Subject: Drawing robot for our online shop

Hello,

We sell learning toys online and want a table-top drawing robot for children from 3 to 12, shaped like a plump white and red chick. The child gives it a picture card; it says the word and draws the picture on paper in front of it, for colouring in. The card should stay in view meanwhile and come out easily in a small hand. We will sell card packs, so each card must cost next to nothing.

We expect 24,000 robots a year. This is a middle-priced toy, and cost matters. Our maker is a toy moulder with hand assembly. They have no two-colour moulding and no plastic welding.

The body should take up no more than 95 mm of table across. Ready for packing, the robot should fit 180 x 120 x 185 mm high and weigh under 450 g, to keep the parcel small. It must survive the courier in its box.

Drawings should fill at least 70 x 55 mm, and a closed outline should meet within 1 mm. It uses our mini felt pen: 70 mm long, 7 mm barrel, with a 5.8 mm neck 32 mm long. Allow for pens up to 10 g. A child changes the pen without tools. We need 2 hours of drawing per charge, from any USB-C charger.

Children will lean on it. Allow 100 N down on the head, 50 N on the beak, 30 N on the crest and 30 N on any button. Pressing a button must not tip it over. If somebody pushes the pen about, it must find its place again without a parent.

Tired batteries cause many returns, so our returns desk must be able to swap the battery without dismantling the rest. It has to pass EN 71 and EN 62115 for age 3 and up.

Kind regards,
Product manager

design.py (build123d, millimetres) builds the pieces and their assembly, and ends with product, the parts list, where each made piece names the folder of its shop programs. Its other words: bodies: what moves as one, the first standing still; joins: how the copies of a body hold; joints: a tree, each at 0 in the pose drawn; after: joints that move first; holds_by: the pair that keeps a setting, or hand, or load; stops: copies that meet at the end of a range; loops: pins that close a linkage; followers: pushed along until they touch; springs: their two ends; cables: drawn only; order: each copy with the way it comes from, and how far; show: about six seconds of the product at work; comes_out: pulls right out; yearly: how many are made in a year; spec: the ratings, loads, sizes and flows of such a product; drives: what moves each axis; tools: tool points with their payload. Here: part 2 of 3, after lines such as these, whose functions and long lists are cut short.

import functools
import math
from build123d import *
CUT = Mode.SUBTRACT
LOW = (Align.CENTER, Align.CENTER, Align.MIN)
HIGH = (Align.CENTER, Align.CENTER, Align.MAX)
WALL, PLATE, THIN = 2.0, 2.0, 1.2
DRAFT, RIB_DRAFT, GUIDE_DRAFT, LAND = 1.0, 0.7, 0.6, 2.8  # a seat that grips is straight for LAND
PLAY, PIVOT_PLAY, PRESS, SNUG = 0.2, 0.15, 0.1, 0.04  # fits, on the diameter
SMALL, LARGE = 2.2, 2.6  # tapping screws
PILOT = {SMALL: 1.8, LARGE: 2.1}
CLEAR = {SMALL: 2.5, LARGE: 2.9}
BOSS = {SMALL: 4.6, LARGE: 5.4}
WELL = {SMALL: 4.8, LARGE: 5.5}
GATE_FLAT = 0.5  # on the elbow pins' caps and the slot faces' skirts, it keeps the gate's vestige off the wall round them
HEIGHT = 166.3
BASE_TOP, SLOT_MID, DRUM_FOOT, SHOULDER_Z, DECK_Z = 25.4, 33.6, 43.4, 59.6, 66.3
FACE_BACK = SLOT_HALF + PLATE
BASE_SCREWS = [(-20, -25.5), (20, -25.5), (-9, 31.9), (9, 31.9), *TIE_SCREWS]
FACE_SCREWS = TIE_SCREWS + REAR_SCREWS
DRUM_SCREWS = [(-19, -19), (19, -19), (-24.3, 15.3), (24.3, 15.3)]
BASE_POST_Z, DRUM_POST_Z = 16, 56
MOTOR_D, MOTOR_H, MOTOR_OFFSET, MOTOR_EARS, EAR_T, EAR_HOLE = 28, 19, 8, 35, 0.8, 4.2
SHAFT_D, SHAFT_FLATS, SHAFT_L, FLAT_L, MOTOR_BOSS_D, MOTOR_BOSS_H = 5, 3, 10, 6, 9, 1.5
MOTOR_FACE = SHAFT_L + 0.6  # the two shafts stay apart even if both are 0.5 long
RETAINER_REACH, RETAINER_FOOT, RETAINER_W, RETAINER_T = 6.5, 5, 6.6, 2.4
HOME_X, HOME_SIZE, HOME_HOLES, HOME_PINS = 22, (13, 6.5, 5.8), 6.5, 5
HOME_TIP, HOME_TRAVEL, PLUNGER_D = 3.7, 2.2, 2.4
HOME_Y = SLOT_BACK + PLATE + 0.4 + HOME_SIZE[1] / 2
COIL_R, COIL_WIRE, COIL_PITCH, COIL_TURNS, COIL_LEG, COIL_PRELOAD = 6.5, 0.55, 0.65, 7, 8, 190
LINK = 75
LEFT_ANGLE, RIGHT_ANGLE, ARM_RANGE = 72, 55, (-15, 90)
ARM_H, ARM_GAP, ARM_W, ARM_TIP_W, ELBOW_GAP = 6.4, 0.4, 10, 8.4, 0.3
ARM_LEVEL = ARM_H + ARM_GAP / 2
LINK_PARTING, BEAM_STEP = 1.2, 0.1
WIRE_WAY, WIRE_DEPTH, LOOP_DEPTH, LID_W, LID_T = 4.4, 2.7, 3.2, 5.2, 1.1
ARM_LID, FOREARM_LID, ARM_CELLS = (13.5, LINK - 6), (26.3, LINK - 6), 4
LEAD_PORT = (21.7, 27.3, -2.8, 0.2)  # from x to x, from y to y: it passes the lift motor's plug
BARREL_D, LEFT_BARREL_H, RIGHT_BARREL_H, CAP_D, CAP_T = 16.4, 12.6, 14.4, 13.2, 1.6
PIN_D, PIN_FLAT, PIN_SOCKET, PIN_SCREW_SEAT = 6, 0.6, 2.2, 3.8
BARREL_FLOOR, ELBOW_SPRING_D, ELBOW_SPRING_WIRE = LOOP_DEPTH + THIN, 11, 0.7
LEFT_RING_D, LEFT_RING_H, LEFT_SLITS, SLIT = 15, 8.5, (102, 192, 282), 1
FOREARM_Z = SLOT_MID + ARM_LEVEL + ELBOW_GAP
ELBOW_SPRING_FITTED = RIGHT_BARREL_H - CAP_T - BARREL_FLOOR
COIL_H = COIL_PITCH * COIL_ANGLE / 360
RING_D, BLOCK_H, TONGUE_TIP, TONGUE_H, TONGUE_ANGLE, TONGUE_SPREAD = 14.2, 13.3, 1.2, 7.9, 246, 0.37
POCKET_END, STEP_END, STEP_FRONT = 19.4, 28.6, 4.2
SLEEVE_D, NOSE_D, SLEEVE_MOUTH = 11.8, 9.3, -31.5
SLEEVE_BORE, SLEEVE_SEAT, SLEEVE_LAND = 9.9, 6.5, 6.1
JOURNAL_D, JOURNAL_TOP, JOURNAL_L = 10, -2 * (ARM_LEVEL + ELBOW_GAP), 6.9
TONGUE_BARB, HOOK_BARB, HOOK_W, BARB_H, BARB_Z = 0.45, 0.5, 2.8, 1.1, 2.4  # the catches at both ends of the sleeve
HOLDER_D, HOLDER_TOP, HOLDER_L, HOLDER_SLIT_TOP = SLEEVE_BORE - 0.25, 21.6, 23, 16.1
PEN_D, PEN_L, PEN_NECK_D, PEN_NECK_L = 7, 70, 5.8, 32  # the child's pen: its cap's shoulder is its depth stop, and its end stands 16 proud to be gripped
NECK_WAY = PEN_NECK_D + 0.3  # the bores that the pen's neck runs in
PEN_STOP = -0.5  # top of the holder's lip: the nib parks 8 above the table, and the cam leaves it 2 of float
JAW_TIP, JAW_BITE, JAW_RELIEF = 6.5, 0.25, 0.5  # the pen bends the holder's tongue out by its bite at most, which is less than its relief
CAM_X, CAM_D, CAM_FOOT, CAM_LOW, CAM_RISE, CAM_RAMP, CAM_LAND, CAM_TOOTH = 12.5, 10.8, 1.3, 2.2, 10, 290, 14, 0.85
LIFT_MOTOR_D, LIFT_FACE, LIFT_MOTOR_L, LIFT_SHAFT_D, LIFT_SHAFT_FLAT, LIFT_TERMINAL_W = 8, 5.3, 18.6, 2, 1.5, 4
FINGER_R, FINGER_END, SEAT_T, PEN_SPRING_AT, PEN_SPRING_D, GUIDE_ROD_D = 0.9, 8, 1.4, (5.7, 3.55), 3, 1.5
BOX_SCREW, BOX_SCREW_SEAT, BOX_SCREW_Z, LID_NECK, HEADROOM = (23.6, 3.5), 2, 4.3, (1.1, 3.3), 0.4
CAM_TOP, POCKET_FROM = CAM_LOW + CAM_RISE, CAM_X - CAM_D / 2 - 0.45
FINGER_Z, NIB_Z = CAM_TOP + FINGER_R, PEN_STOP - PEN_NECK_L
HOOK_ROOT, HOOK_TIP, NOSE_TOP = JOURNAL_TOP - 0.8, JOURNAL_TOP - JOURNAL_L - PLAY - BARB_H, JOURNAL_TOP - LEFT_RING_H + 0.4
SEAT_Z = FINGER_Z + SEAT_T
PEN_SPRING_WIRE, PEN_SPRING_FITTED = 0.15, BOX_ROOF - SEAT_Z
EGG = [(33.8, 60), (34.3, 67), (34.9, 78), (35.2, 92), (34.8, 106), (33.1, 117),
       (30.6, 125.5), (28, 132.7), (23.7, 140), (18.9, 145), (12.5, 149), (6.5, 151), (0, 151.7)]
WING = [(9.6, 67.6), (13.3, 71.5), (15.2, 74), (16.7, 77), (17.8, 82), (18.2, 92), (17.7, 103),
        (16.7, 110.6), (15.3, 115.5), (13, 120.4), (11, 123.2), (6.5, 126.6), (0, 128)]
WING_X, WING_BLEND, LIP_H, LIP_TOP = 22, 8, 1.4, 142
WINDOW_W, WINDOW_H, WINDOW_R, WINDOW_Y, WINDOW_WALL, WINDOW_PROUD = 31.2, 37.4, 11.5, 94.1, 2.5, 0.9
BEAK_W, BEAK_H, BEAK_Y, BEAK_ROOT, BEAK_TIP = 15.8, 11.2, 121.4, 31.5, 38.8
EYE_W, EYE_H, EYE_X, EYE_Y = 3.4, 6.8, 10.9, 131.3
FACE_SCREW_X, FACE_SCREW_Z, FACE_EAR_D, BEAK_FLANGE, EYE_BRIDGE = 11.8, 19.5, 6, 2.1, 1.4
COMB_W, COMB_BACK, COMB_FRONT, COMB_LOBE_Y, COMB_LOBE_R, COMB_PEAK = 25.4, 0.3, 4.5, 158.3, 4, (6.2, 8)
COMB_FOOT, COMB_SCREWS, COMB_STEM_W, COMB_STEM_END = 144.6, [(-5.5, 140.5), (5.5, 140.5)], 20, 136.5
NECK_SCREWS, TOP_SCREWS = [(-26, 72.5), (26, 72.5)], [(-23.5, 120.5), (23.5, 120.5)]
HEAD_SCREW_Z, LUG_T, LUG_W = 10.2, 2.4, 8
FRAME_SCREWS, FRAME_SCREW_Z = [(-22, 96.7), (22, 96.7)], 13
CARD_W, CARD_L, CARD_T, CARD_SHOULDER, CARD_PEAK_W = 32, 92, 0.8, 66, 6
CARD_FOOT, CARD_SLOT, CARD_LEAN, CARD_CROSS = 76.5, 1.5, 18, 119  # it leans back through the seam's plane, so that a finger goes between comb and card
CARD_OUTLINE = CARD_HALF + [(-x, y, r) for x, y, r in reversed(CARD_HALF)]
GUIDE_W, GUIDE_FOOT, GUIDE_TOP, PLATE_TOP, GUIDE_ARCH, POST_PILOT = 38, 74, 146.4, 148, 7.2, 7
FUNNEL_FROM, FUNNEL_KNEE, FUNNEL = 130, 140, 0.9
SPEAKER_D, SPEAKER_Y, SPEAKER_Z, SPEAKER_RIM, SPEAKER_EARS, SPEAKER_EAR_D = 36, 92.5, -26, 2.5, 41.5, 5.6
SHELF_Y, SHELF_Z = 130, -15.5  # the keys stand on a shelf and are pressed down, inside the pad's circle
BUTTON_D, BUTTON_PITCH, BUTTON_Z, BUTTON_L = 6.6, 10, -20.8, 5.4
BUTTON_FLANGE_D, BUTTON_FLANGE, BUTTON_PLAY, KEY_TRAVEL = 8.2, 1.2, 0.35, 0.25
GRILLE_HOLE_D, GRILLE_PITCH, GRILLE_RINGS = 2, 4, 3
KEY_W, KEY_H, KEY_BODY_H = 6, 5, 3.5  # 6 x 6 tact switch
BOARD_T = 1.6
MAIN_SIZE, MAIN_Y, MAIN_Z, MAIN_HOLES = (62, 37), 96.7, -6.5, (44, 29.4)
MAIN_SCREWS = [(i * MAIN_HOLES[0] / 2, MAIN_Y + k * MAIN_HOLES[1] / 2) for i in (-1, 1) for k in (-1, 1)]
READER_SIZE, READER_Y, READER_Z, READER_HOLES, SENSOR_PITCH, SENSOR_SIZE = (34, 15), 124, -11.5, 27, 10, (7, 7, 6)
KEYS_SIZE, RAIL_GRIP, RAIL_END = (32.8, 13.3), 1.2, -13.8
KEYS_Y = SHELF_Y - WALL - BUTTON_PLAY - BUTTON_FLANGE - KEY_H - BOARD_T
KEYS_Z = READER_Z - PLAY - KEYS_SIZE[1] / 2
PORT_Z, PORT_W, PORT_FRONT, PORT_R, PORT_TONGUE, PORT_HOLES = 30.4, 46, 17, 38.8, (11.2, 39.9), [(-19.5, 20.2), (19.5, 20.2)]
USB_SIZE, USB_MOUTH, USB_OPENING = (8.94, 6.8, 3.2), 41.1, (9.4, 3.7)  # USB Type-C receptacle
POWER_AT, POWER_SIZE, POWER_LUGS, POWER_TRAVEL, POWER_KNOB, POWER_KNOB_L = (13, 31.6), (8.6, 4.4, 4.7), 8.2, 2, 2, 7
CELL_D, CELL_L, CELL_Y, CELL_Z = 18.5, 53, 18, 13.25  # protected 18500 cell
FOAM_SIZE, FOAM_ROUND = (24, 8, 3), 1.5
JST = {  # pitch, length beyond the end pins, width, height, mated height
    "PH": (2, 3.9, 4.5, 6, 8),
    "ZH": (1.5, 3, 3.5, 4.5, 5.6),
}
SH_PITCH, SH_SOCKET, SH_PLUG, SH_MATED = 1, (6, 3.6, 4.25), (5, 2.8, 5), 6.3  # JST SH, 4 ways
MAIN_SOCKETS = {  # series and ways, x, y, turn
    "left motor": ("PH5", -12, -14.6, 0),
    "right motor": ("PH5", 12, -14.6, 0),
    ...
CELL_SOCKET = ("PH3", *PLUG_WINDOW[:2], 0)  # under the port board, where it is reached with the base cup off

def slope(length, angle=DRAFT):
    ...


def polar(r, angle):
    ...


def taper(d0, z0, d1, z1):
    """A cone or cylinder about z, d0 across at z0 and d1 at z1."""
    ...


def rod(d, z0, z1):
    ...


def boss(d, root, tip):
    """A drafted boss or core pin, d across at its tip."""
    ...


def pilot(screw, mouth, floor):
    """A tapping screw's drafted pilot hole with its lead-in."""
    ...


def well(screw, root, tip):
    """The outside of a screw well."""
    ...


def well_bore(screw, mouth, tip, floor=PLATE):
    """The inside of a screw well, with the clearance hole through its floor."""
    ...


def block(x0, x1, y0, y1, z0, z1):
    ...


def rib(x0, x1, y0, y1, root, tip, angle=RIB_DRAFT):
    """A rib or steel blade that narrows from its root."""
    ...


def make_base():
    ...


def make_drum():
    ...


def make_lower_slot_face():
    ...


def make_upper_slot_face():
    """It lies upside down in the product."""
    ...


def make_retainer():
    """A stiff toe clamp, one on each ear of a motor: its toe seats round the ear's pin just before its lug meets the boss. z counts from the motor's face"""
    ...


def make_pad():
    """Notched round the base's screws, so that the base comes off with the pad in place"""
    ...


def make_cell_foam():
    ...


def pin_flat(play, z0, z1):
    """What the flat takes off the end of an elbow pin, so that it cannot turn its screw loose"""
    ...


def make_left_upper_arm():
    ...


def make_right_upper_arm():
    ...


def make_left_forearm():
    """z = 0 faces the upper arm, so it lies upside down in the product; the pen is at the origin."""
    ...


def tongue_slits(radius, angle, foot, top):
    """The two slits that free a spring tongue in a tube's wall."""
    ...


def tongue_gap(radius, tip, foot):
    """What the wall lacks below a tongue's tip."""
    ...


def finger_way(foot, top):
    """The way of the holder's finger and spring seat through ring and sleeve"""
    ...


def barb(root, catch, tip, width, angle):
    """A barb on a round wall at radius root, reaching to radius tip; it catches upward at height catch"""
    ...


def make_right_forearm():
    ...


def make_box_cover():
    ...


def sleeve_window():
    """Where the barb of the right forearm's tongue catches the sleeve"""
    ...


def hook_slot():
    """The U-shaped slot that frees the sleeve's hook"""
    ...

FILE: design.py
def make_sleeve():
    """The pale pivot. It is latched in the right forearm, turns in the left one between its shoulder and its hook, and guides holder and pen."""
    shoulder, step, neck = JOURNAL_TOP + PLAY / 2, NOSE_TOP, HOLDER_TOP - HOLDER_L - CAM_RISE - 0.8
    r, bore, journal, tip, guide = SLEEVE_D / 2, SLEEVE_BORE / 2 + 0.01, JOURNAL_D / 2, NOSE_D / 2, NECK_WAY / 2
    with BuildPart() as sleeve:
        with BuildSketch(Plane.XZ):
            Polygon((bore, SLEEVE_SEAT), (bore - slope(SLEEVE_SEAT - neck, GUIDE_DRAFT), neck),
                    (guide + slope(shoulder - SLEEVE_MOUTH, GUIDE_DRAFT), shoulder + 0.2), (guide, SLEEVE_MOUTH),
                    (tip + 0.2, SLEEVE_MOUTH), (tip + 0.2, SLEEVE_MOUTH + 0.5), (tip, SLEEVE_MOUTH + 1.6), (tip + 0.14, step - 0.6),
                    (journal - 0.02, step), (journal + slope(JOURNAL_L, RIB_DRAFT), shoulder), (r - slope(shoulder, 0.8), shoulder),
                    (r, SLEEVE_LAND - 2 * LAND), (r, SLEEVE_LAND), (r - 0.2, SLEEVE_SEAT), align=None)
        revolve(axis=Axis.Z)
        add(barb(journal - 0.1, HOOK_TIP + BARB_H, journal + PIVOT_PLAY / 2 + HOOK_BARB, HOOK_W, 90))
        add([finger_way(CAM_LOW - 0.2, BLOCK_H), sleeve_window(), hook_slot()], mode=CUT)
        # A groove in the bore thins the hook
        half = HOOK_W / 2 + SLIT + 0.15
        add(boss(JOURNAL_D - 2 * THIN - 0.1, neck, HOOK_TIP - SLIT) & rib(-half, half, 0, RING_D, neck, HOOK_TIP - SLIT), mode=CUT)
    return sleeve.part


def holder_blade():
    """What frees the holder's tongue: two slits, the gap below its tip, and the relief over its whole back"""
    r = HOLDER_D / 2 + 0.5
    half = r * TONGUE_SPREAD
    back = taper(HOLDER_D - 2 * JAW_RELIEF, JAW_TIP, HOLDER_D - 0.2, HOLDER_SLIT_TOP)
    relief = (rib(r - 2, r + 0.3, -half, half, JAW_TIP, HOLDER_SLIT_TOP) - back).rotate(Axis.Z, TONGUE_ANGLE)
    return tongue_gap(r, JAW_TIP, HOLDER_TOP - HOLDER_L).fuse(relief, *tongue_slits(r, TONGUE_ANGLE, JAW_TIP, HOLDER_SLIT_TOP))


def make_pen_holder():
    """The pen stands on the lip at its foot. The tongue presses it on two ribs, so a thick pen bends the tongue and never spreads the tube."""
    foot, level = HOLDER_TOP - HOLDER_L, FINGER_Z
    r, pen, lip = HOLDER_D / 2, PEN_D / 2, NECK_WAY / 2
    bore = pen + PIVOT_PLAY / 2
    with BuildPart() as holder:
        with BuildSketch(Plane.XZ):
            Polygon((lip, foot), (r - 0.5, foot), (r - slope(level - foot, GUIDE_DRAFT), foot + 0.4), (r, level), (r - 0.12, HOLDER_TOP),
                    (pen + 0.45, HOLDER_TOP), (bore + slope(HOLDER_L, GUIDE_DRAFT), HOLDER_TOP - 0.4), (bore, PEN_STOP), (lip, PEN_STOP), align=None)
        revolve(axis=Axis.Z)
        # The tongue's jaw, and the ribs that face it
        with BuildSketch(Plane.XZ.rotated((0, 0, TONGUE_ANGLE))):
            Polygon((pen - JAW_BITE, JAW_TIP), (pen + 0.4, JAW_TIP), (pen + 0.4, JAW_TIP + 4), (pen - JAW_BITE, JAW_TIP + 1), align=None)
        extrude(amount=1.6, both=True)
        add(holder_blade(), mode=CUT)
        for turn in (-120, 120):
            with BuildSketch(Plane.XZ.rotated((0, 0, TONGUE_ANGLE + turn))):
                Polygon((pen - SNUG, PEN_STOP), (pen + 0.4, PEN_STOP), (pen + 0.4, JAW_TIP + 4), (pen - SNUG, JAW_TIP + 2), align=None)
            extrude(amount=0.5, both=True)
        # The gusseted finger that rides on the cam, and the spring's seat, which slides on the cover's rod
        with BuildSketch(Plane.YZ.offset(r - 0.6)):
            with Locations((0, level)):
                Circle(FINGER_R)
                Rectangle(2 * FINGER_R, SEAT_T, align=(Align.CENTER, Align.MIN))
        extrude(amount=FINGER_END - r + 0.6)
        with BuildSketch(Plane.XZ):
            Polygon((r - 0.6, SEAT_Z), (FINGER_END, SEAT_Z), (r - 0.6, SEAT_Z + LAND), align=None)
        extrude(amount=FINGER_R - 0.1, both=True)
        with BuildSketch(Plane.XY.offset(level)):
            Polygon((pen + 0.6, 0), (PEN_SPRING_AT[0] + 0.6, 0), (PEN_SPRING_AT[0] + 1, PEN_SPRING_AT[1]), (pen, PEN_SPRING_AT[1]), align=None)
            with Locations(PEN_SPRING_AT):
                Circle(PEN_SPRING_D / 2 + 0.45)
                Circle(GUIDE_ROD_D / 2 + 0.3, mode=CUT)
        extrude(amount=SEAT_T)
    return holder.part


def make_cam():
    """A cup round the lift motor whose rim is a helical ramp between two lands; the motor finds its zero by running the tooth against the finger"""
    r, low, top = CAM_D / 2, CAM_LOW, CAM_TOP + CAM_TOOTH
    with BuildPart(mode=Mode.PRIVATE) as ramp:
        with BuildSketch(Plane.XZ) as blade:
            with Locations((r - 2, low)):
                Rectangle(3, CAM_RISE + 1, align=Align.MIN)
        section = Plane.XZ * blade.sketch_local
        sweep(path=Edge.make_helix(360 * CAM_RISE / CAM_RAMP, CAM_RISE, r, (0, 0, low)), is_frenet=True)
        revolve(section.face(), Axis((0, 0, 0), (0, 0, -1)), 2 * CAM_LAND)
    with BuildPart() as cam:
        add(taper(CAM_D, CAM_FOOT, CAM_D - 0.25, top))
        add(boss(LIFT_MOTOR_D + 0.5, top, low), mode=CUT)
        add(ramp.part.rotate(Axis.Z, 180 - CAM_LAND - CAM_RAMP), mode=CUT)
        add(block(-CAM_D, 0, -FINGER_R, CAM_D, CAM_TOP, top), mode=CUT)
        add(rod(LIFT_SHAFT_D + 2.4, CAM_FOOT, LIFT_FACE - 0.2))
        # The blind bore, with its lead-in; the shaft's tip seats on its floor
        with BuildSketch(Plane.XY.offset(low)):
            add(lift_shaft_section(-SNUG))
        extrude(amount=LIFT_FACE - low, mode=CUT)
        add(taper(LIFT_SHAFT_D + 0.6, LIFT_FACE - 0.2, LIFT_SHAFT_D - 1.2, LIFT_FACE - 1.1), mode=CUT)
    return cam.part


def lift_shaft_section(more=0.0):
    with BuildSketch(mode=Mode.PRIVATE) as section:
        Circle((LIFT_SHAFT_D + more) / 2)
        with Locations((LIFT_SHAFT_FLAT - LIFT_SHAFT_D / 2, 0)):
            Rectangle(LIFT_SHAFT_D, LIFT_SHAFT_D, align=(Align.MIN, Align.CENTER), mode=CUT)
    return section.sketch


def elbow_pin(height):
    """An acetal journal whose head caps a barrel of that height; z = 0 is its tip."""
    neck = PIN_SOCKET + ELBOW_GAP + height - CAP_T
    with BuildPart() as pin:
        add(boss(PIN_D, neck, 0))
        chamfer(pin.edges().group_by(Axis.Z)[0], 0.3)
        add(rod(CAP_D, neck, neck + CAP_T))
        add(block(-CAP_D / 2, CAP_D / 2, CAP_D / 2 - GATE_FLAT, CAP_D, neck, neck + CAP_T), mode=CUT)
        add(pin_flat(0, 0, PIN_SOCKET + ELBOW_GAP + PLAY), mode=CUT)
        add(pilot(SMALL, 0, neck), mode=CUT)
    return pin.part


def make_left_elbow_pin():
    return elbow_pin(LEFT_BARREL_H)


def make_right_elbow_pin():
    return elbow_pin(RIGHT_BARREL_H)


def wire_cover(span):
    return block(span[0] + PLAY / 2, span[1] - PLAY / 2, (PLAY - LID_W) / 2, (LID_W - PLAY) / 2, BEAM_STEP, BEAM_STEP + LID_T)


def make_arm_wire_cover():
    """It lies in its rebate, with one end under the slot's ceiling and the other under the elbow's barrel"""
    with BuildPart() as lid:
        add(wire_cover(ARM_LID))
    return lid.part


def make_forearm_wire_cover():
    """The box cover's screw holds its ear, the elbow's ball its other end; a tab closes the plug's window, and a rib grips the lead"""
    start, top, neck = FOREARM_LID[0] + PLAY / 2, BEAM_STEP + LID_T, (LID_NECK[0] + PLAY, LID_NECK[1] - PLAY / 2)
    with BuildPart() as lid:
        add(wire_cover(FOREARM_LID))
        add(block(LEAD_PORT[0] + PLAY, start, (PLAY - LID_W) / 2, LEAD_PORT[3] - PLAY, BEAM_STEP, top))
        add(block(start, start + LID_T, *neck, BEAM_STEP, BOX_SCREW_SEAT))
        add(block(STEP_END + 1.5, STEP_END + 2.5, -WIRE_WAY / 2 + PLAY, WIRE_WAY / 2 - PLAY, top, top + 0.35))
        with BuildSketch(Plane.XY.offset(BOX_SCREW_SEAT)):
            Polygon((BOX_SCREW[0], neck[0]), (start + LID_T, neck[0]), (start + LID_T, neck[1]), (BOX_SCREW[0], neck[1]), align=None)
            with Locations(BOX_SCREW):
                Circle(WELL[SMALL] / 2 - PLAY / 2)
                Circle(CLEAR[SMALL] / 2, mode=CUT)
        extrude(amount=LID_T)
    return lid.part


def coil_path():
    """The torsion spring's centre line, wound left-handed from the left arm's notch to the right arm's."""
    coil = Edge.make_helix(COIL_PITCH, COIL_H, COIL_R, (0, 0, -COIL_H / 2), lefthand=True)
    return [Edge.make_line(coil @ 0 - (coil % 0) * COIL_LEG, coil @ 0), coil, Edge.make_line(coil @ 1, coil @ 1 + (coil % 1) * COIL_LEG)]


def make_torsion_spring():
    """Wound up by COIL_PRELOAD, it spreads the arms harder than drag and friction hold them, and keeps both drives on one flank"""
    with BuildPart() as spring:
        for run in coil_path():
            with BuildSketch(Plane(run @ 0, z_dir=run % 0)):
                Circle(COIL_WIRE / 2)
            sweep(path=run, is_frenet=run.geom_type != GeomType.LINE)
    return spring.part


def compression_spring(d, wire, fitted):
    with BuildPart() as spring:
        add(rod(d, 0, fitted))
        add(rod(d - 2 * wire, 0, fitted), mode=CUT)
    return spring.part


def make_pen_spring():
    return compression_spring(PEN_SPRING_D, PEN_SPRING_WIRE, PEN_SPRING_FITTED)


def make_elbow_spring():
    """Under the right pin's cap, it holds the forearm flat on the arm's thrust ring with 1 N, or 4 N mm; the nib's drag rocks it with up to 3"""
    return compression_spring(ELBOW_SPRING_D, ELBOW_SPRING_WIRE, ELBOW_SPRING_FITTED)


# ---------------------------------------------------------------- head


def turned(outline, inset, x=0):
    """A body of revolution about an upright axis at x, inset from its outline."""
    curve = Edge.make_spline(outline, [Vector(*outline[1]) - Vector(*outline[0]), (-1, 0, 0)])
    points = [curve @ (k / 20) + (curve % (k / 20)).rotate(Axis.Z, 90) * inset for k in range(20)] + [Vector(0, outline[-1][1] - inset)]
    with BuildPart(mode=Mode.PRIVATE) as body:
        with BuildSketch():
            with BuildLine():
                Spline(*points, tangents=[curve % 0, (-1, 0, 0)])
                Polyline(points[-1], (0, points[0].Y), points[0])
            make_face()
        revolve(axis=Axis.Y)
    return body.part.rotate(Axis.Y, 180 * (x > 0)).moved(Location((x, 0, 0)))


@functools.cache
def egg(inset):
    return turned(EGG, inset)


@functools.cache
def head_body(inset):
    """The egg with both wings."""
    with BuildPart(mode=Mode.PRIVATE) as body:
        add(egg(inset))
        add([turned(WING, inset, x) for x in (-WING_X, WING_X)])
        fillet(body.edges().filter_by(lambda e: e.bounding_box().size.Z > 5 and e.bounding_box().size.Y > 10), WING_BLEND + inset)
    return body.part


def head_lip(outer, inner, height):
    """The band along the seam that forms the back's tongue or the front's rebate"""
    with BuildPart(mode=Mode.PRIVATE) as lip:
        with BuildSketch():
            add(seam_face(outer))
            add(seam_face(inner), mode=CUT)
            with Locations((0, DECK_Z + 1)):
                Rectangle(100, LIP_TOP - DECK_Z - 1, align=(Align.CENTER, Align.MIN), mode=Mode.INTERSECT)
        extrude(amount=height, dir=(0, 0, 1))
    return lip.part


def seam_face(inset):
    return head_body(inset).intersect(Face.make_rect(200, 400))


def head_shell(side):
    with BuildPart(mode=Mode.PRIVATE) as shell:
        add(head_body(0))
        add(head_body(WALL), mode=CUT)
        add(block(-50, 50, DECK_Z, HEIGHT, min(0, 50 * side), max(0, 50 * side)), mode=Mode.INTERSECT)
    return shell.part


def on_shell(solid, places):
    """Bosses that end in the middle of the head's wall."""
    return [solid.moved(Location(place)) & egg(WALL / 2) for place in places]


def inner_z(x, y):
    """Where the inside of the egg lies in front of (x, y)."""
    return max(hit.Z for hit, _ in egg(WALL).find_intersection_points(Axis((x, y, 0), (0, 0, 1))))


def tunnel(more):
    """The window's tunnel, drafted toward the face."""
    depth = 40
    grow = 2 * slope(EGG[3][0]) + 2 * more
    with BuildPart(mode=Mode.PRIVATE) as solid:
        with BuildSketch():
            with Locations((0, WINDOW_Y)):
                RectangleRounded(WINDOW_W + grow, WINDOW_H + grow, WINDOW_R + grow / 2)
        extrude(amount=depth, taper=DRAFT)
    return solid.part


def comb_notch():
    return rib(-COMB_W / 2 - 0.2, COMB_W / 2 + 0.2, COMB_FOOT, HEIGHT, 0, COMB_FRONT + 0.1, DRAFT)


def across(profile, half=50):
    """A prism across the head, from its (y, z) profile."""
    with BuildPart(mode=Mode.PRIVATE) as prism:
        with BuildSketch(Plane.YZ):
            Polygon(*profile, align=None)
        extrude(amount=half, both=True)
    return prism.part


def card_z(y, offset):
    """Where a plane that lies so far in front of the card's middle passes the height y."""
    lean = math.radians(CARD_LEAN)
    return (CARD_CROSS - y) * math.tan(lean) + offset / math.cos(lean)


def card_way(sections):
    """A part of the card's way, through level sections (y, half width, front z, back z)."""
    return Solid.make_loft([Wire.make_polygon([(-x, y, front), (x, y, front), (x, y, back), (-x, y, back)]) for y, x, front, back in sections], ruled=True)


def card_mouth(top):
    """The V-shaped slot in the crown. Its throat is narrower than the guide's funnel below it, so the card meets no edge"""
    front, rise = card_z(FUNNEL_KNEE, CARD_SLOT / 2) - 0.6, top - FUNNEL_KNEE
    return card_way([
        (FUNNEL_KNEE, CARD_W / 2 - 0.1, front + 0.2, card_z(FUNNEL_KNEE, -CARD_SLOT / 2 - 0.1)),
        (top, CARD_W / 2 - 0.1 + slope(rise, 12), front + 0.2 + slope(rise), card_z(top, -CARD_SLOT / 2 - 0.1) - slope(rise, 2))])


def shelf(inset):
    """The step in the back of the crown that the keys stand on"""
    y, z = SHELF_Y - inset, SHELF_Z + inset
    with BuildPart(mode=Mode.PRIVATE) as step:
        with BuildSketch(Plane.YZ) as side:
            Polygon((y + slope(z - BUTTON_Z, RIB_DRAFT), z), (HEIGHT, z), (HEIGHT, BUTTON_Z - 20), (y - slope(20, RIB_DRAFT), BUTTON_Z - 20), align=None)
            fillet(side.vertices().sort_by_distance((y, z, 0))[0], 1.2 + inset / 2)
        extrude(amount=40, both=True)
    return step.part


def button_holes(top):
    """Upright holes through the shelf"""
    return [boss(BUTTON_D + 0.25, top, SHELF_Y - WALL - 0.5).moved(Pos(k * BUTTON_PITCH, 0, BUTTON_Z) * Rot(-90, 0, 0)) for k in (-1, 0, 1)]


def key_rails():
    """Two grooved rails under the shelf that the key board slides into"""
    edge, low, high = KEYS_SIZE[0] / 2 + PLAY / 2, KEYS_Y, KEYS_Y + BOARD_T + PLAY / 2
    rail = rib(edge - RAIL_GRIP, edge + 1.4, low - 1.6, high + THIN, -32, RAIL_END) + rib(edge, edge + 1.4, low, SHELF_Y - WALL / 2, -32, RAIL_END)
    rail -= rib(0, edge + 0.15, low - 0.12, high + 0.12, RAIL_END, KEYS_Z - KEYS_SIZE[1] / 2, GUIDE_DRAFT)
    return [half & egg(WALL / 2) for half in (rail, rail.mirror(Plane.YZ))]


def make_head_front():
    with BuildPart() as head:
        add(head_shell(1))
        add(head_lip(WALL / 2 - 0.08, WALL + 1, LIP_H + PLAY), mode=CUT)
        # Webs in front of the comb, and bosses for the back half, the window frame, the face and the comb
        add(on_shell(rib(-0.95, 0.95, COMB_STEM_END - 0.45, HEIGHT, 40, COMB_FRONT), [(x, 0) for x, _ in COMB_SCREWS]))
        for screw, tip, places in (
            (LARGE, HEAD_SCREW_Z, NECK_SCREWS + TOP_SCREWS),
            (SMALL, FRAME_SCREW_Z, FRAME_SCREWS),
            (SMALL, FACE_SCREW_Z, [(-FACE_SCREW_X, BEAK_Y), (FACE_SCREW_X, BEAK_Y)]),
            (SMALL, COMB_FRONT, COMB_SCREWS),
        ):
            add(on_shell(boss(BOSS[screw], 40, tip), places))
            for x, y in places:
                with Locations((x, y)):
                    add(pilot(screw, tip, inner_z(x, y) - 0.4), mode=CUT)
        # Openings for the window, the beak, the eyes and the comb
        add(tunnel(0.12) & block(-20, 20, DECK_Z, BEAK_Y, 20, 40), mode=CUT)
        with BuildSketch(Plane.XY.offset(FACE_SCREW_Z + 1)):
            with Locations((0, BEAK_Y)):
                Ellipse(BEAK_W / 2 + 0.15, BEAK_H / 2 + 0.15)
            with Locations((-EYE_X, EYE_Y), (EYE_X, EYE_Y)):
                SlotOverall(EYE_H + 0.2, EYE_W + 0.2, rotation=90)
        extrude(amount=20, mode=CUT)
        add(comb_notch(), mode=CUT)
    return head.part


def make_head_back():
    """Buttons, card slot, speaker holes and screw wells are on the far side"""
    seat_d = SPEAKER_D + 0.3
    ears = [(0, SPEAKER_Y + k * SPEAKER_EARS / 2) for k in (-1, 1)]
    with BuildPart() as head:
        add(head_shell(-1))
        add(head_lip(WALL / 2 + 0.05, WALL - 0.04, LIP_H))
        # The keys' shelf with its rails, and the card's slot
        add(shelf(WALL) & egg(WALL / 2))
        add(shelf(0), mode=CUT)
        fillet(head.edges().filter_by(lambda e: e.bounding_box().min.Y > SHELF_Y - 0.5 and e.bounding_box().max.Z < SHELF_Z + 0.1 and egg(0).shell().distance_to(e @ 0.5) < 0.01), 1.2)
        add(key_rails())
        add([*button_holes(SHELF_Y + 1), card_mouth(EGG[-1][1] + 1)], mode=CUT)
        for tip, places in ((HEAD_SCREW_Z - LUG_T, NECK_SCREWS), (HEAD_SCREW_Z, TOP_SCREWS)):
            add(on_shell(well(LARGE, -40, tip), places))
            with Locations(*places):
                add(well_bore(LARGE, -40, tip), mode=CUT)
        # The speaker's seat and grille
        with BuildPart(mode=Mode.PRIVATE) as collar:
            add(taper(seat_d + 3.2, -40, seat_d + 2.4, SPEAKER_Z + SPEAKER_RIM - 0.3))
            add(boss(seat_d, 0, SPEAKER_Z), mode=CUT)
            add(taper(seat_d - 1.4, SPEAKER_Z, seat_d - 2.2, -40), mode=CUT)
        add(on_shell(collar.part, [(0, SPEAKER_Y)]))
        with BuildSketch(Plane.XY.offset(SPEAKER_Z)):
            with Locations((0, SPEAKER_Y)):
                Circle(GRILLE_HOLE_D / 2)
                for ring in range(1, GRILLE_RINGS + 1):
                    with PolarLocations(GRILLE_PITCH * ring, 6 * ring):
                        Circle(GRILLE_HOLE_D / 2)
        extrude(amount=-12, mode=CUT)
        # Bosses for the speaker's ring
        add(on_shell(boss(BOSS[SMALL], -40, SPEAKER_Z + SPEAKER_RIM), ears))
        for x, y in ears:
            with Locations((x, y)):
                add(pilot(SMALL, SPEAKER_Z + SPEAKER_RIM, 0.4 - inner_z(x, y)), mode=CUT)
    return head.part


def plate_back():
    """The profile of the face that the card slides on; its top stands upright, as one side of the funnel"""
    return [(y, card_z(min(y, FUNNEL_KNEE), CARD_SLOT / 2)) for y in (GUIDE_FOOT - 1, FUNNEL_KNEE, HEIGHT)]


def guide_outline(foot, top):
    """The outline of the card's plate or guide, arched under the crown"""
    half, eaves = GUIDE_W / 2, top - GUIDE_ARCH
    with BuildSketch(mode=Mode.PRIVATE) as outline:
        with BuildLine():
            Polyline((-half, eaves), (-half, foot), (half, foot), (half, eaves))
            ThreePointArc((half, eaves), (0, top), (-half, eaves))
        make_face()
        with Locations((0, MAIN_Y)):
            RectangleRounded(MAIN_HOLES[0] + 10, MAIN_HOLES[1] + 9, 4)
    return outline.sketch


def make_window_frame():
    back, post = plate_back(), MAIN_Z + PLATE
    behind = across([*back, (HEIGHT, -40), (back[0][0], -40)])
    with BuildPart() as frame:
        add(tunnel(0))
        add(egg(-WINDOW_PROUD), mode=Mode.INTERSECT)
        add(tunnel(-WINDOW_WALL), mode=CUT)
        fillet(frame.edges().filter_by(lambda e: e.bounding_box().min.Z > 25), 0.85)
        # The leaning plate that the card slides on, with wells for its own screws
        with BuildPart(mode=Mode.PRIVATE) as plate:
            extrude(guide_outline(GUIDE_FOOT - 1, PLATE_TOP), amount=20, both=True)
            add(behind.moved(Location((0, 0, PLATE))), mode=Mode.INTERSECT)
            add(tunnel(-WINDOW_WALL / 2), mode=CUT)
        add(plate.part)
        with Locations(*FRAME_SCREWS):
            add(well(SMALL, 0, FRAME_SCREW_Z))
            add(well_bore(SMALL, 0, FRAME_SCREW_Z), mode=CUT)
        add(behind, mode=CUT)
        # Hollow posts that locate the guide and take the main board's screws
        for x, y in MAIN_SCREWS:
            root = card_z(y, CARD_SLOT / 2) + PLATE / 2
            with Locations((x, y)):
                add(boss(BOSS[SMALL], root, post))
                add([pilot(SMALL, post, post + POST_PILOT), boss(PILOT[SMALL] + 0.5, root + PLATE, post + POST_PILOT)], mode=CUT)
    return frame.part


def card_channel():
    """The card's channel, which widens to a funnel at its top"""
    half, face, top = CARD_W / 2 + 0.25, CARD_SLOT / 2, GUIDE_TOP + 1
    return card_way([(y, half + 1.6 * flare, card_z(y, face + 1), card_z(y, -face - flare)) for y, flare in ((CARD_FOOT, 0), (FUNNEL_FROM, 0), (top, FUNNEL))])


def guide_slab(depth):
    """What lies behind the frame's plate, to that depth."""
    ends = (GUIDE_FOOT - 1, HEIGHT)
    return across([*[(y, card_z(y, CARD_SLOT / 2)) for y in ends], *[(y, card_z(y, CARD_SLOT / 2 - depth)) for y in reversed(ends)]])


def make_card_guide():
    """A leaning channel that the frame's plate closes; it carries the main and reader boards"""
    front = card_z(GUIDE_FOOT, CARD_SLOT / 2)
    with BuildPart() as guide:
        extrude(Plane.XY.offset(front) * guide_outline(GUIDE_FOOT, GUIDE_TOP), amount=-2 * front, taper=RIB_DRAFT)
        add(guide_slab(CARD_SLOT + PLATE), mode=Mode.INTERSECT)
        add(card_channel(), mode=CUT)
        for x, y in MAIN_SCREWS:
            with Locations((x, y)):
                add(well(SMALL, card_z(y, -CARD_SLOT), MAIN_Z))
                add(well_bore(SMALL, card_z(y, 2 * CARD_SLOT), MAIN_Z), mode=CUT)
        with Locations((0, READER_Y)):
            with GridLocations(READER_HOLES, 0, 2, 1):
                add(boss(BOSS[SMALL], card_z(READER_Y, -CARD_SLOT - 0.2), READER_Z + BOARD_T))
                add(pilot(SMALL, READER_Z + BOARD_T, card_z(READER_Y, -CARD_SLOT - 0.5)), mode=CUT)
            with GridLocations(SENSOR_PITCH, 0, 2, 1):
                Box(SENSOR_SIZE[0] + 0.6, SENSOR_SIZE[1] + 0.6, -2 * READER_Z, mode=CUT)
    return guide.part


def make_card():
    with BuildPart() as card:
        with BuildSketch() as outline:
            Polygon(*[(x, y) for x, y, _ in CARD_OUTLINE], align=None)
            for x, y, r in CARD_OUTLINE:
                fillet(outline.vertices().sort_by_distance((x, y, 0))[0], r)
        extrude(amount=CARD_T)
    return card.part

def make_comb():
    lobe = COMB_LOBE_R
    with BuildPart() as comb:
        with BuildSketch(Plane.XY.offset(COMB_BACK)) as outline:
            with Locations((0, COMB_FOOT + 0.2)):
                Rectangle(COMB_W, COMB_LOBE_Y - lobe - COMB_FOOT - 0.2, align=(Align.CENTER, Align.MIN))
            with Locations((0, COMB_LOBE_Y - lobe)):
                with GridLocations(COMB_W - 2 * lobe, 0, 2, 1):
                    Circle(lobe)
            with Locations((0, HEIGHT - COMB_PEAK[1])):
                Ellipse(*COMB_PEAK)
            fillet(outline.vertices().filter_by(lambda v: 4 < abs(v.X) < 8 and v.Y > COMB_LOBE_Y - lobe + 1), 0.8)
        extrude(amount=COMB_FRONT - COMB_BACK)
        fillet(comb.edges().filter_by(Axis.Z, reverse=True).filter_by(lambda e: e.center().Y > COMB_FOOT + 1), 1.6)
        # The stem that is screwed to the head's front
        with BuildSketch(Plane.XY.offset(COMB_FRONT)):
            with Locations((0, COMB_STEM_END)):
                RectangleRounded(COMB_STEM_W, COMB_FOOT + 3 - COMB_STEM_END, 2, align=(Align.CENTER, Align.MIN))
        extrude(amount=COMB_BACK - COMB_FRONT)
        with Locations(*COMB_SCREWS):
            add(well_bore(SMALL, COMB_BACK, COMB_FRONT, (COMB_FRONT - COMB_BACK) / 2), mode=CUT)
    return comb.part


def dome(r, foot, tip, squeeze):
    """An oval dome on a drafted skirt."""
    with BuildPart(mode=Mode.PRIVATE) as solid:
        with BuildSketch(Plane.XZ):
            with BuildLine():
                Polyline((0, tip), (0, foot), (r + slope(BEAK_ROOT - foot, RIB_DRAFT) / squeeze, foot), (r, BEAK_ROOT))
                EllipticalCenterArc((0, BEAK_ROOT), r, tip - BEAK_ROOT, start_angle=0, arc_size=90)
            make_face()
        revolve(axis=Axis.Z)
    return solid.part.transform_geometry(Matrix([[1, 0, 0, 0], [0, squeeze, 0, BEAK_Y], [0, 0, 1, 0], [0, 0, 0, 1]]))


def make_beak():
    foot, wall = FACE_SCREW_Z - BEAK_FLANGE, 1.5
    with BuildPart() as beak:
        add(dome(BEAK_W / 2, FACE_SCREW_Z - 0.5, BEAK_TIP, BEAK_H / BEAK_W))
        # Its oval flange behind the face
        with BuildSketch(Plane.XY.offset(foot)):
            with Locations((0, BEAK_Y)):
                Ellipse(FACE_SCREW_X + FACE_EAR_D / 2, BEAK_H / 2 + THIN)
                with GridLocations(2 * FACE_SCREW_X, 0, 2, 1):
                    Circle(CLEAR[SMALL] / 2, mode=CUT)
        extrude(amount=BEAK_FLANGE)
        add(dome(BEAK_W / 2 - wall, foot - 1, BEAK_TIP - wall, (BEAK_H - 2 * wall) / (BEAK_W - 2 * wall)), mode=CUT)
    return beak.part


def make_eyes():
    """Both eyes stand on one bridge, which the beak's screws hold."""
    front = FACE_SCREW_Z - BEAK_FLANGE
    with BuildPart() as eyes:
        with BuildSketch(Plane.XY.offset(front)):
            with Locations((-EYE_X, EYE_Y), (EYE_X, EYE_Y)):
                SlotOverall(EYE_H + 0.2, EYE_W + 0.2, rotation=90)
        extrude(amount=15, taper=RIB_DRAFT)
        add(egg(-0.3), mode=Mode.INTERSECT)
        with BuildSketch(Plane.XY.offset(front)):
            with Locations((0, BEAK_Y)):
                SlotCenterToCenter(2 * FACE_SCREW_X, FACE_EAR_D)
            with Locations(*[(x, (BEAK_Y + EYE_Y + EYE_H / 2) / 2) for x in (-EYE_X, EYE_X)]):
                SlotOverall(EYE_Y + EYE_H / 2 - BEAK_Y + 1.4, EYE_W + 1.4, rotation=90)
            with Locations((-FACE_SCREW_X, BEAK_Y), (FACE_SCREW_X, BEAK_Y)):
                Circle(CLEAR[SMALL] / 2, mode=CUT)
        extrude(amount=-EYE_BRIDGE)
    return eyes.part


def make_button():
    """z = 0 is the top of the flange, which keeps it under the shelf"""
    with BuildPart() as button:
        add(boss(BUTTON_D - 0.15, 0, BUTTON_L))
        fillet(button.edges().group_by(Axis.Z)[-1], 1.5)
        add(rod(BUTTON_FLANGE_D, -BUTTON_FLANGE, 0))
        add(boss(BUTTON_D - 2.6, -BUTTON_FLANGE, BUTTON_L - 1.5), mode=CUT)
        add(rib(-BUTTON_D / 2 + 0.5, BUTTON_D / 2 - 0.5, -0.6, 0.6, BUTTON_L - 1.4, -BUTTON_FLANGE))
    return button.part


def make_speaker_ring():
    """Two pips midway between its screws spring it, so that the speaker cannot buzz"""
    with BuildPart() as ring:
        with BuildSketch():
            Circle(SPEAKER_D / 2 + 1.2)
            SlotCenterToCenter(SPEAKER_EARS, SPEAKER_EAR_D, rotation=90)
            Circle(SPEAKER_D / 2 - 1.8, mode=CUT)
            with GridLocations(0, SPEAKER_EARS, 1, 2):
                Circle(CLEAR[SMALL] / 2, mode=CUT)
        extrude(amount=BOARD_T)
        with GridLocations(SPEAKER_D - 1.8, 0, 2, 1):
            add(taper(1.6, 0, 1.2, -0.4))
    return ring.part


# ---------------------------------------------------------------- boards


def board(size, holes):
    with BuildPart() as plate:
        with BuildSketch():
            RectangleRounded(*size, 2)
            with Locations(*holes):
                Circle(CLEAR[SMALL] / 2, mode=CUT)
        extrude(amount=BOARD_T)
    return plate.part


def make_main_board():
    return board(MAIN_SIZE, [(x, y - MAIN_Y) for x, y in MAIN_SCREWS])


def make_reader_board():
    return board(READER_SIZE, [(-READER_HOLES / 2, 0), (READER_HOLES / 2, 0)])


def make_key_board():
    return board(KEYS_SIZE, [])


def make_port_board():
    """Its origin is on the body's axis; the tongue carries the USB-C socket into the wall."""
    with BuildPart() as plate:
        with BuildSketch() as outline:
            Circle(PORT_R)
            with Locations((0, PORT_FRONT)):
                Rectangle(PORT_W, PORT_R, align=(Align.CENTER, Align.MIN), mode=Mode.INTERSECT)
                Rectangle(PORT_TONGUE[0], PORT_TONGUE[1] - PORT_FRONT, align=(Align.CENTER, Align.MIN))
            fillet(outline.vertices().filter_by(lambda v: abs(v.X) > PORT_TONGUE[0]), 1)
            fillet(outline.vertices().filter_by(lambda v: 1 < abs(v.X) < PORT_TONGUE[0] and v.Y < PORT_R), 0.6)
            with Locations(*PORT_HOLES):
                Circle(CLEAR[SMALL] / 2, mode=CUT)
            with Locations(POWER_AT):
                with GridLocations(POWER_LUGS, 0, 2, 1):
                    Circle(0.75, mode=CUT)
        extrude(amount=BOARD_T)
    return plate.part


# ---------------------------------------------------------------- bought parts


def make_screw(d, length):
    """A pan-head tapping screw with a cross recess."""
    head_r, head_h = 0.95 * d, 0.83 * d
    with BuildPart() as screw:
        with BuildSketch(Plane.XZ):
            Polygon((0, -length), (0.09 * d, -length), (d / 2, 0.8 * d - length), (d / 2, 0),
                    (head_r, 0), (head_r, 0.58 * head_h), (0.66 * head_r, head_h), (0, head_h), align=None)
        revolve(axis=Axis.Z)
        with Locations((0, 0, head_h)):
            for turn in (0, 90):
                Box(d, d / 5, head_h / 2, rotation=(0, 0, turn), align=HIGH, mode=CUT)
    return screw.part


def make_stepper_case():
    """z = 0 is the mounting face, and the shaft is on the z axis."""
    with BuildPart() as case:
        with Locations((0, -MOTOR_OFFSET)):
            add(rod(MOTOR_D, 0, -MOTOR_H))
            add(block(-7.3, 7.3, -17, -10, -16.5, 0))
        with BuildSketch():
            with Locations((0, -MOTOR_OFFSET)):
                SlotCenterToCenter(MOTOR_EARS, 7)
                with GridLocations(MOTOR_EARS, 0, 2, 1):
                    Circle(EAR_HOLE / 2, mode=CUT)
        extrude(amount=-EAR_T)
        add(rod(MOTOR_BOSS_D, 0, MOTOR_BOSS_H))
        add(rod(SHAFT_D + 0.06, -4, MOTOR_BOSS_H), mode=CUT)
    return case.part


def make_stepper_shaft():
    with BuildPart() as shaft:
        add(rod(SHAFT_D, -3.95, SHAFT_L))
        with Locations((0, 0, SHAFT_L)):
            with GridLocations(0, SHAFT_FLATS + 2, 1, 2):
                Box(SHAFT_D, 2, FLAT_L, align=HIGH, mode=CUT)
    return shaft.part


def make_lift_motor():
    with BuildPart() as motor:
        add(rod(LIFT_MOTOR_D, 0, LIFT_MOTOR_L))
        add(block(3, 5, -LIFT_TERMINAL_W / 2, LIFT_TERMINAL_W / 2, LIFT_MOTOR_L - 7, LIFT_MOTOR_L - 3))
        add(rod(LIFT_SHAFT_D + 0.06, 0, 3), mode=CUT)
    return motor.part


def make_lift_shaft():
    with BuildPart() as shaft:
        with BuildSketch():
            add(lift_shaft_section())
        extrude(amount=CAM_LOW - LIFT_FACE)
        chamfer(shaft.edges().group_by(Axis.Z)[0], 0.15)
        add(rod(LIFT_SHAFT_D, 0, 2.95))
    return shaft.part


def make_home_switch():
    length, depth, height = HOME_SIZE
    with BuildPart() as switch:
        Box(length, depth, height, align=LOW)
        with GridLocations(HOME_HOLES, 0, 2, 1):
            add(rod(2.4, 0, height), mode=CUT)
        with Locations((0, depth / 2 + 1, height / 2)):
            with GridLocations(HOME_PINS, 0, 2, 1):
                Box(0.4, 2, 1.2)
        with BuildSketch(Plane.XZ.offset(depth / 2)):
            with Locations((0, height / 2)):
                Circle(PLUNGER_D / 2 + 0.04)
        extrude(amount=-3 - HOME_TRAVEL, mode=CUT)
    return switch.part


def make_home_plunger():
    tip = HOME_Y - HOME_TIP
    with BuildPart() as plunger:
        with BuildSketch(Plane.XZ.offset(tip)):
            with Locations((0, HOME_SIZE[2] / 2)):
                Circle(PLUNGER_D / 2)
        extrude(amount=HOME_SIZE[1] / 2 - tip - 3)
        fillet(plunger.edges().sort_by(Axis.Y)[0], 0.8)
    return plunger.part


def make_key_switch():
    with BuildPart() as switch:
        Box(KEY_W, KEY_W, KEY_BODY_H, align=LOW)
        add(rod(3.56, KEY_BODY_H, 1.5 - KEY_TRAVEL), mode=CUT)
    return switch.part


def make_key_plunger():
    with BuildPart() as plunger:
        add(rod(3.5, 1.5, KEY_H))
    return plunger.part


def make_power_switch():
    length, depth, height = POWER_SIZE
    with BuildPart() as switch:
        Box(length, depth, height, align=LOW)
        with Locations((0, 1, height / 2)):
            Box(POWER_KNOB + POWER_TRAVEL, depth, POWER_KNOB + 0.1, mode=CUT)
    return switch.part


def make_power_slider():
    with BuildPart() as slider:
        with Locations((0, 1.05 - POWER_SIZE[1] / 2, POWER_SIZE[2] / 2)):
            Box(POWER_KNOB, POWER_SIZE[1] - 1.05 + POWER_KNOB_L, POWER_KNOB, align=(Align.CENTER, Align.MIN, Align.CENTER))
    return slider.part


def make_usb_socket():
    """The mouth is at y = 0."""
    width, depth, height = USB_SIZE
    with BuildPart() as socket:
        with BuildSketch(Plane.XZ):
            with Locations((0, height / 2)):
                RectangleRounded(width, height, 1.4)
        extrude(amount=depth)
        with BuildSketch(Plane.XZ):
            with Locations((0, height / 2)):
                RectangleRounded(8.34, 2.56, 1.1)
                Rectangle(6.7, 0.7, mode=CUT)
        extrude(amount=depth - 0.6, mode=CUT)
    return socket.part


def make_card_sensor():
    with BuildPart() as sensor:
        Box(*SENSOR_SIZE, align=LOW)
        with GridLocations(2.8, 0, 2, 1):
            add(rod(2.2, SENSOR_SIZE[2], SENSOR_SIZE[2] - 0.6), mode=CUT)
    return sensor.part


def connector_size(kind):
    """Length, width, height and mated height. kind: the series and the number of ways, as in PH4."""
    pitch, ends, *section = JST[kind[:2]]
    return pitch * (int(kind[2:]) - 1) + ends, *section


def make_socket(kind):
    length, width, height, _ = connector_size(kind)
    with BuildPart() as socket:
        Box(length, width, height, align=LOW)
        with Locations((0, 0, 1.5)):
            Box(length - 1, width - 1, height, align=LOW, mode=CUT)
        add(block(-0.7, 0.7, 0, width, 2.5, height), mode=CUT)
    return socket.part


def make_plug(kind):
    """The rib on one side keys it."""
    length, width, height, mated = connector_size(kind)
    with BuildPart() as plug:
        with Locations((0, 0, 1.5)):
            Box(length - 1, width - 0.94, height - 1.5, align=LOW)
        with Locations((0, 0, height)):
            Box(length, width, mated - height, align=LOW)
        add(block(-0.6, 0.6, 0, width / 2, 2.7, height))
    return plug.part


def make_lift_socket():
    with BuildPart() as socket:
        Box(*SH_SOCKET, align=LOW)
        with Locations((0, 0, SH_MATED)):
            Box(SH_PLUG[0], SH_PLUG[1] - SNUG, SH_PLUG[2], align=HIGH, mode=CUT)
        add(block(-0.4, 0.4, 0, SH_PLUG[1] / 2, 0, SH_SOCKET[2]) - block(-1, 1, 0, SH_PLUG[1] / 2 - 0.4, 0, SH_MATED))
    return socket.part


def make_lift_plug():
    """The groove in one side keys it."""
    with BuildPart() as plug:
        with Locations((0, 0, SH_MATED)):
            Box(*SH_PLUG, align=HIGH)
        add(block(-0.5, 0.5, SH_PLUG[1] / 2 - 0.5, SH_PLUG[1], 0, SH_SOCKET[2] + PLAY), mode=CUT)
    return plug.part


def make_cell():
    with BuildPart() as cell:
        Cylinder(CELL_D / 2, CELL_L, rotation=(0, 90, 0))
        fillet(cell.edges().filter_by(GeomType.CIRCLE), 0.6)
    return cell.part


def make_speaker():
    """z = 0 is its front."""
    r = SPEAKER_D / 2
    with BuildPart() as speaker:
        with BuildSketch(Plane.XZ):
            Polygon((0, 1), (5, 2.4), (r - 2, 0.6), (r - 2, 0), (r, 0), (r, SPEAKER_RIM), (r - 2.2, SPEAKER_RIM), (10, 4.2), (10, 7), (0, 7), align=None)
        revolve(axis=Axis.Z)
    return speaker.part


def make_pen():
    """z = 0 is the tip of the nib."""
    r, neck = PEN_D / 2, PEN_NECK_D / 2
    with BuildPart() as pen:
        with BuildSketch(Plane.XZ):
            Polygon((0, 0), (0.3, 0), (1, 2), (1, 3), (1.5, 3), (neck, 6), (neck, PEN_NECK_L), (r, PEN_NECK_L),
                    (r, PEN_L - 0.5), (r - 0.5, PEN_L), (0, PEN_L), align=None)
        revolve(axis=Axis.Z)
    return pen.part


# ---------------------------------------------------------------- where everything stands

LEFT_HEADING, RIGHT_HEADING = 270 - LEFT_ANGLE, 270 + RIGHT_ANGLE
LEFT_ELBOW, RIGHT_ELBOW = polar(LINK, LEFT_HEADING), polar(LINK, RIGHT_HEADING)
PEN_AT = LEFT_ELBOW + RIGHT_ELBOW
OVER = Rot(180, 0, 0)
LOWER = Pos(0, 0, SLOT_MID)
UPPER = LOWER * Rot(0, 180, 0)
FACES = (LOWER, UPPER)
HEAD = Rot(90, 0, 0)
LEFT_ARM = Pos(0, 0, SLOT_MID - ARM_LEVEL) * Rot(0, 0, LEFT_HEADING)
RIGHT_ARM = Pos(0, 0, SLOT_MID + ARM_LEVEL) * Rot(0, 0, RIGHT_HEADING) * OVER
ARMS = (LEFT_ARM, RIGHT_ARM)
COIL = LOWER * Rot(0, 0, LEFT_HEADING)
LEFT_FOREARM = Pos(PEN_AT.X, PEN_AT.Y, 2 * SLOT_MID - FOREARM_Z) * Rot(0, 0, RIGHT_HEADING - 180) * OVER
RIGHT_FOREARM = Pos(PEN_AT.X, PEN_AT.Y, FOREARM_Z) * Rot(0, 0, LEFT_HEADING - 180)
BARRELS = (LEFT_FOREARM * Pos(LINK, 0, 0), RIGHT_FOREARM * Pos(LINK, 0, 0))
PINS = [at * Pos(LINK, 0, PIN_SOCKET) * OVER for at in ARMS]
MOTORS = [at * Pos(0, 0, -MOTOR_FACE) for at in FACES]
RETAINERS = [at * Pos(0, -MOTOR_OFFSET, 0) * Rot(0, 0, turn) * Pos(MOTOR_EARS / 2, 0, 0) for at in MOTORS for turn in (0, 180)]
HOMES = [at * Pos(-HOME_X, HOME_Y, (ARM_H - HOME_SIZE[2]) / 2 - ARM_LEVEL) for at in FACES]
LIFT = RIGHT_FOREARM * Pos(CAM_X, 0, LIFT_FACE)
MAIN = HEAD * Pos(0, MAIN_Y, MAIN_Z) * Rot(0, 180, 0)
READER = HEAD * Pos(0, READER_Y, READER_Z)
CARD = HEAD * Pos(0, CARD_FOOT, card_z(CARD_FOOT, -CARD_T / 2)) * Rot(-CARD_LEAN, 0, 0)
KEYS = Pos(0, -KEYS_Z, KEYS_Y)
KEY_SPOTS = [(k * BUTTON_PITCH, KEYS_Z - BUTTON_Z) for k in (-1, 0, 1)]
KEY_PLACES = [KEYS * Pos(x, y, BOARD_T) for x, y in KEY_SPOTS]
PORT = Pos(0, 0, PORT_Z)
POWER = PORT * Pos(*POWER_AT, BOARD_T)
SPEAKER = HEAD * Pos(0, SPEAKER_Y, SPEAKER_Z)
SOCKETS = {name: (kind, MAIN * Pos(x, y, BOARD_T) * Rot(0, 0, turn)) for name, (kind, x, y, turn) in MAIN_SOCKETS.items()}
SOCKETS["cell"] = (CELL_SOCKET[0], PORT * Pos(*CELL_SOCKET[1:3]) * OVER)

# Each screw's place, by what it fastens
SHORT_SCREWS = {  # 2.2 x 6.5
    "port board": [PORT * Pos(x, y, BOARD_T) for x, y in PORT_HOLES],
    "comb": [HEAD * Pos(x, y, (COMB_FRONT + COMB_BACK) / 2) * OVER for x, y in COMB_SCREWS],
    "window frame": [HEAD * Pos(x, y, FRAME_SCREW_Z - PLATE) * OVER for x, y in FRAME_SCREWS],
    "reader board": [READER * Pos(k * READER_HOLES / 2, 0, 0) * OVER for k in (-1, 1)],
    "speaker": [SPEAKER * Pos(0, k * SPEAKER_EARS / 2, SPEAKER_RIM + BOARD_T) for k in (-1, 1)],
}
MIDDLE_SCREWS = {  # 2.2 x 9.5
    "beak": [HEAD * Pos(k * FACE_SCREW_X, BEAK_Y, FACE_SCREW_Z - BEAK_FLANGE - EYE_BRIDGE) * OVER for k in (-1, 1)],
    "left elbow": [LEFT_ARM * Pos(LINK, 0, PIN_SCREW_SEAT)],
    "right elbow": [RIGHT_ARM * Pos(LINK, 0, PIN_SCREW_SEAT)],
    "box cover": [RIGHT_FOREARM * Pos(*BOX_SCREW, BOX_SCREW_SEAT) * OVER],
    "main board": [MAIN * Pos(x, y - MAIN_Y, BOARD_T) for x, y in MAIN_SCREWS],
}
LONG_SCREWS = {f"{side} home": [at * Pos(-HOME_HOLES / 2, 0, HOME_SIZE[2])] for side, at in zip(("left", "right"), HOMES)}  # 2.2 x 11
BODY_SCREWS = {  # 2.6 x 8
    "lower retainer": [at * Pos(RETAINER_REACH, 0, -RETAINER_FOOT - RETAINER_T) * OVER for at in RETAINERS[:2]],
    "upper retainer": [at * Pos(RETAINER_REACH, 0, -RETAINER_FOOT - RETAINER_T) * OVER for at in RETAINERS[2:]],
    "base": [Pos(x, y, BASE_POST_Z - PLATE) * OVER for x, y in BASE_SCREWS],
    "slot faces": [Pos(x, y, SLOT_MID + FACE_BACK) for x, y in FACE_SCREWS],
    "drum": [Pos(x, y, DRUM_POST_Z + PLATE) for x, y in DRUM_SCREWS],
    "crown": [HEAD * Pos(x, y, HEAD_SCREW_Z - PLATE) * OVER for x, y in TOP_SCREWS],
}
NECK_SCREWS_AT = [HEAD * Pos(x, y, HEAD_SCREW_Z - LUG_T - PLATE) * OVER for x, y in NECK_SCREWS]  # 2.6 x 10


def screw_places(table):
    return [at for some in table.values() for at in some]


def connectors(kind):
    return [at for own, at in SOCKETS.values() if own == kind]


if __name__ == "__main__":
    retainer, stepper_case, stepper_shaft = make_retainer(), make_stepper_case(), make_stepper_shaft()
    home_switch, home_plunger = make_home_switch(), make_home_plunger()
    button, key_switch, key_plunger, card_sensor = make_button(), make_key_switch(), make_key_plunger(), make_card_sensor()
    short_screw, middle_screw, long_screw = (make_screw(SMALL, length) for length in (6.5, 9.5, 11))
    body_screw, neck_screw = (make_screw(LARGE, length) for length in (8, 10))
    socket, plug = ({ways: make(f"PH{ways}") for ways in (2, 3, 4, 5)} for make in (make_socket, make_plug))
    assembly = Compound(children=[
        Pos() * make_base(),  # Base cup-1
        Pos() * make_pad(),  # Base pad-1
        LOWER * make_lower_slot_face(),  # Lower slot face-1
        UPPER * make_upper_slot_face(),  # Upper slot face-1
        Pos() * make_drum(),  # Drum-1
        HEAD * make_head_front(),  # Head front-1
        HEAD * make_head_back(),  # Head back-1
        HEAD * make_comb(),  # Comb-1
        HEAD * make_beak(),  # Beak-1
        HEAD * make_eyes(),  # Eyes-1
        HEAD * make_window_frame(),  # Window frame-1
        HEAD * make_card_guide(),  # Card guide-1
        CARD * make_card(),  # Picture card-1
        *[at * stepper_case for at in MOTORS],  # Stepper case
        *[at * Pos(0, 0, ARM_LEVEL - MOTOR_FACE) * stepper_shaft for at in ARMS],  # Stepper shaft
        *[at * retainer for at in RETAINERS],  # Motor retainer
        *[at * home_switch for at in HOMES],  # Home switch
        *[at * home_plunger for at in HOMES],  # Home plunger
        LEFT_ARM * make_left_upper_arm(),  # Left upper arm-1
        RIGHT_ARM * make_right_upper_arm(),  # Right upper arm-1
        COIL * make_torsion_spring(),  # Torsion spring-1
        RIGHT_ARM * make_arm_wire_cover(),  # Arm wire cover-1
        LEFT_FOREARM * make_left_forearm(),  # Left forearm-1
        RIGHT_FOREARM * make_right_forearm(),  # Right forearm-1
        RIGHT_FOREARM * make_forearm_wire_cover(),  # Forearm wire cover-1
        PINS[0] * make_left_elbow_pin(),  # Left elbow pin-1
        PINS[1] * make_right_elbow_pin(),  # Right elbow pin-1
        BARRELS[1] * Pos(0, 0, BARREL_FLOOR) * make_elbow_spring(),  # Elbow spring-1
        RIGHT_FOREARM * make_sleeve(),  # Pen sleeve-1
        RIGHT_FOREARM * make_pen_holder(),  # Pen holder-1
        RIGHT_FOREARM * Pos(0, 0, NIB_Z) * make_pen(),  # Felt pen-1
        RIGHT_FOREARM * Pos(*PEN_SPRING_AT, SEAT_Z) * make_pen_spring(),  # Pen spring-1
        RIGHT_FOREARM * make_box_cover(),  # Box cover-1
        RIGHT_FOREARM * Pos(CAM_X, 0, 0) * make_cam(),  # Lift cam-1
        LIFT * make_lift_motor(),  # Lift motor-1
        LIFT * make_lift_shaft(),  # Lift shaft-1
        Pos(0, CELL_Y, CELL_Z) * make_cell(),  # Cell-1
        Pos(0, CELL_Y, SLOT_MID - FACE_BACK - FOAM_SIZE[2]) * make_cell_foam(),  # Cell foam-1
        PORT * make_port_board(),  # Port board-1
        PORT * Pos(0, USB_MOUTH, BOARD_T) * make_usb_socket(),  # USB-C socket-1
        POWER * make_power_switch(),  # Power switch-1
        POWER * Pos(POWER_TRAVEL / 2, 0, 0) * make_power_slider(),  # Power slider-1
        MAIN * make_main_board(),  # Main board-1
        READER * make_reader_board(),  # Reader board-1
        *[READER * Pos(k * SENSOR_PITCH / 2, 0, BOARD_T) * card_sensor for k in (-1, 1)],  # Card sensor
        KEYS * make_key_board(),  # Key board-1
        *[at * key_switch for at in KEY_PLACES],  # Key switch
        *[at * key_plunger for at in KEY_PLACES],  # Key plunger
        *[at * Pos(0, 0, KEY_H + BUTTON_FLANGE) * button for at in KEY_PLACES],  # Button
        SPEAKER * make_speaker(),  # Speaker-1
        SPEAKER * Pos(0, 0, SPEAKER_RIM) * make_speaker_ring(),  # Speaker ring-1
        *[at * socket[2] for at in connectors("PH2")],  # Socket PH2
        *[at * socket[3] for at in connectors("PH3")],  # Socket PH3
        *[at * socket[4] for at in connectors("PH4")],  # Socket PH4
        *[at * socket[5] for at in connectors("PH5")],  # Socket PH5
        *[at * plug[2] for at in connectors("PH2")],  # Plug PH2
        *[at * plug[3] for at in connectors("PH3")],  # Plug PH3
        *[at * plug[4] for at in connectors("PH4")],  # Plug PH4
        *[at * plug[5] for at in connectors("PH5")],  # Plug PH5
        SOCKETS["lift"][1] * make_lift_socket(),  # Socket SH4-1
        SOCKETS["lift"][1] * make_lift_plug(),  # Plug SH4-1
        SOCKETS["reader"][1] * make_socket("ZH4"),  # Socket ZH4-1
        SOCKETS["reader"][1] * make_plug("ZH4"),  # Plug ZH4-1
        *[at * short_screw for at in screw_places(SHORT_SCREWS)],  # Short screw
        *[at * middle_screw for at in screw_places(MIDDLE_SCREWS)],  # Middle screw
        *[at * long_screw for at in screw_places(LONG_SCREWS)],  # Long screw
        *[at * body_screw for at in screw_places(BODY_SCREWS)],  # Body screw
        *[at * neck_screw for at in NECK_SCREWS_AT],  # Neck screw
    ])
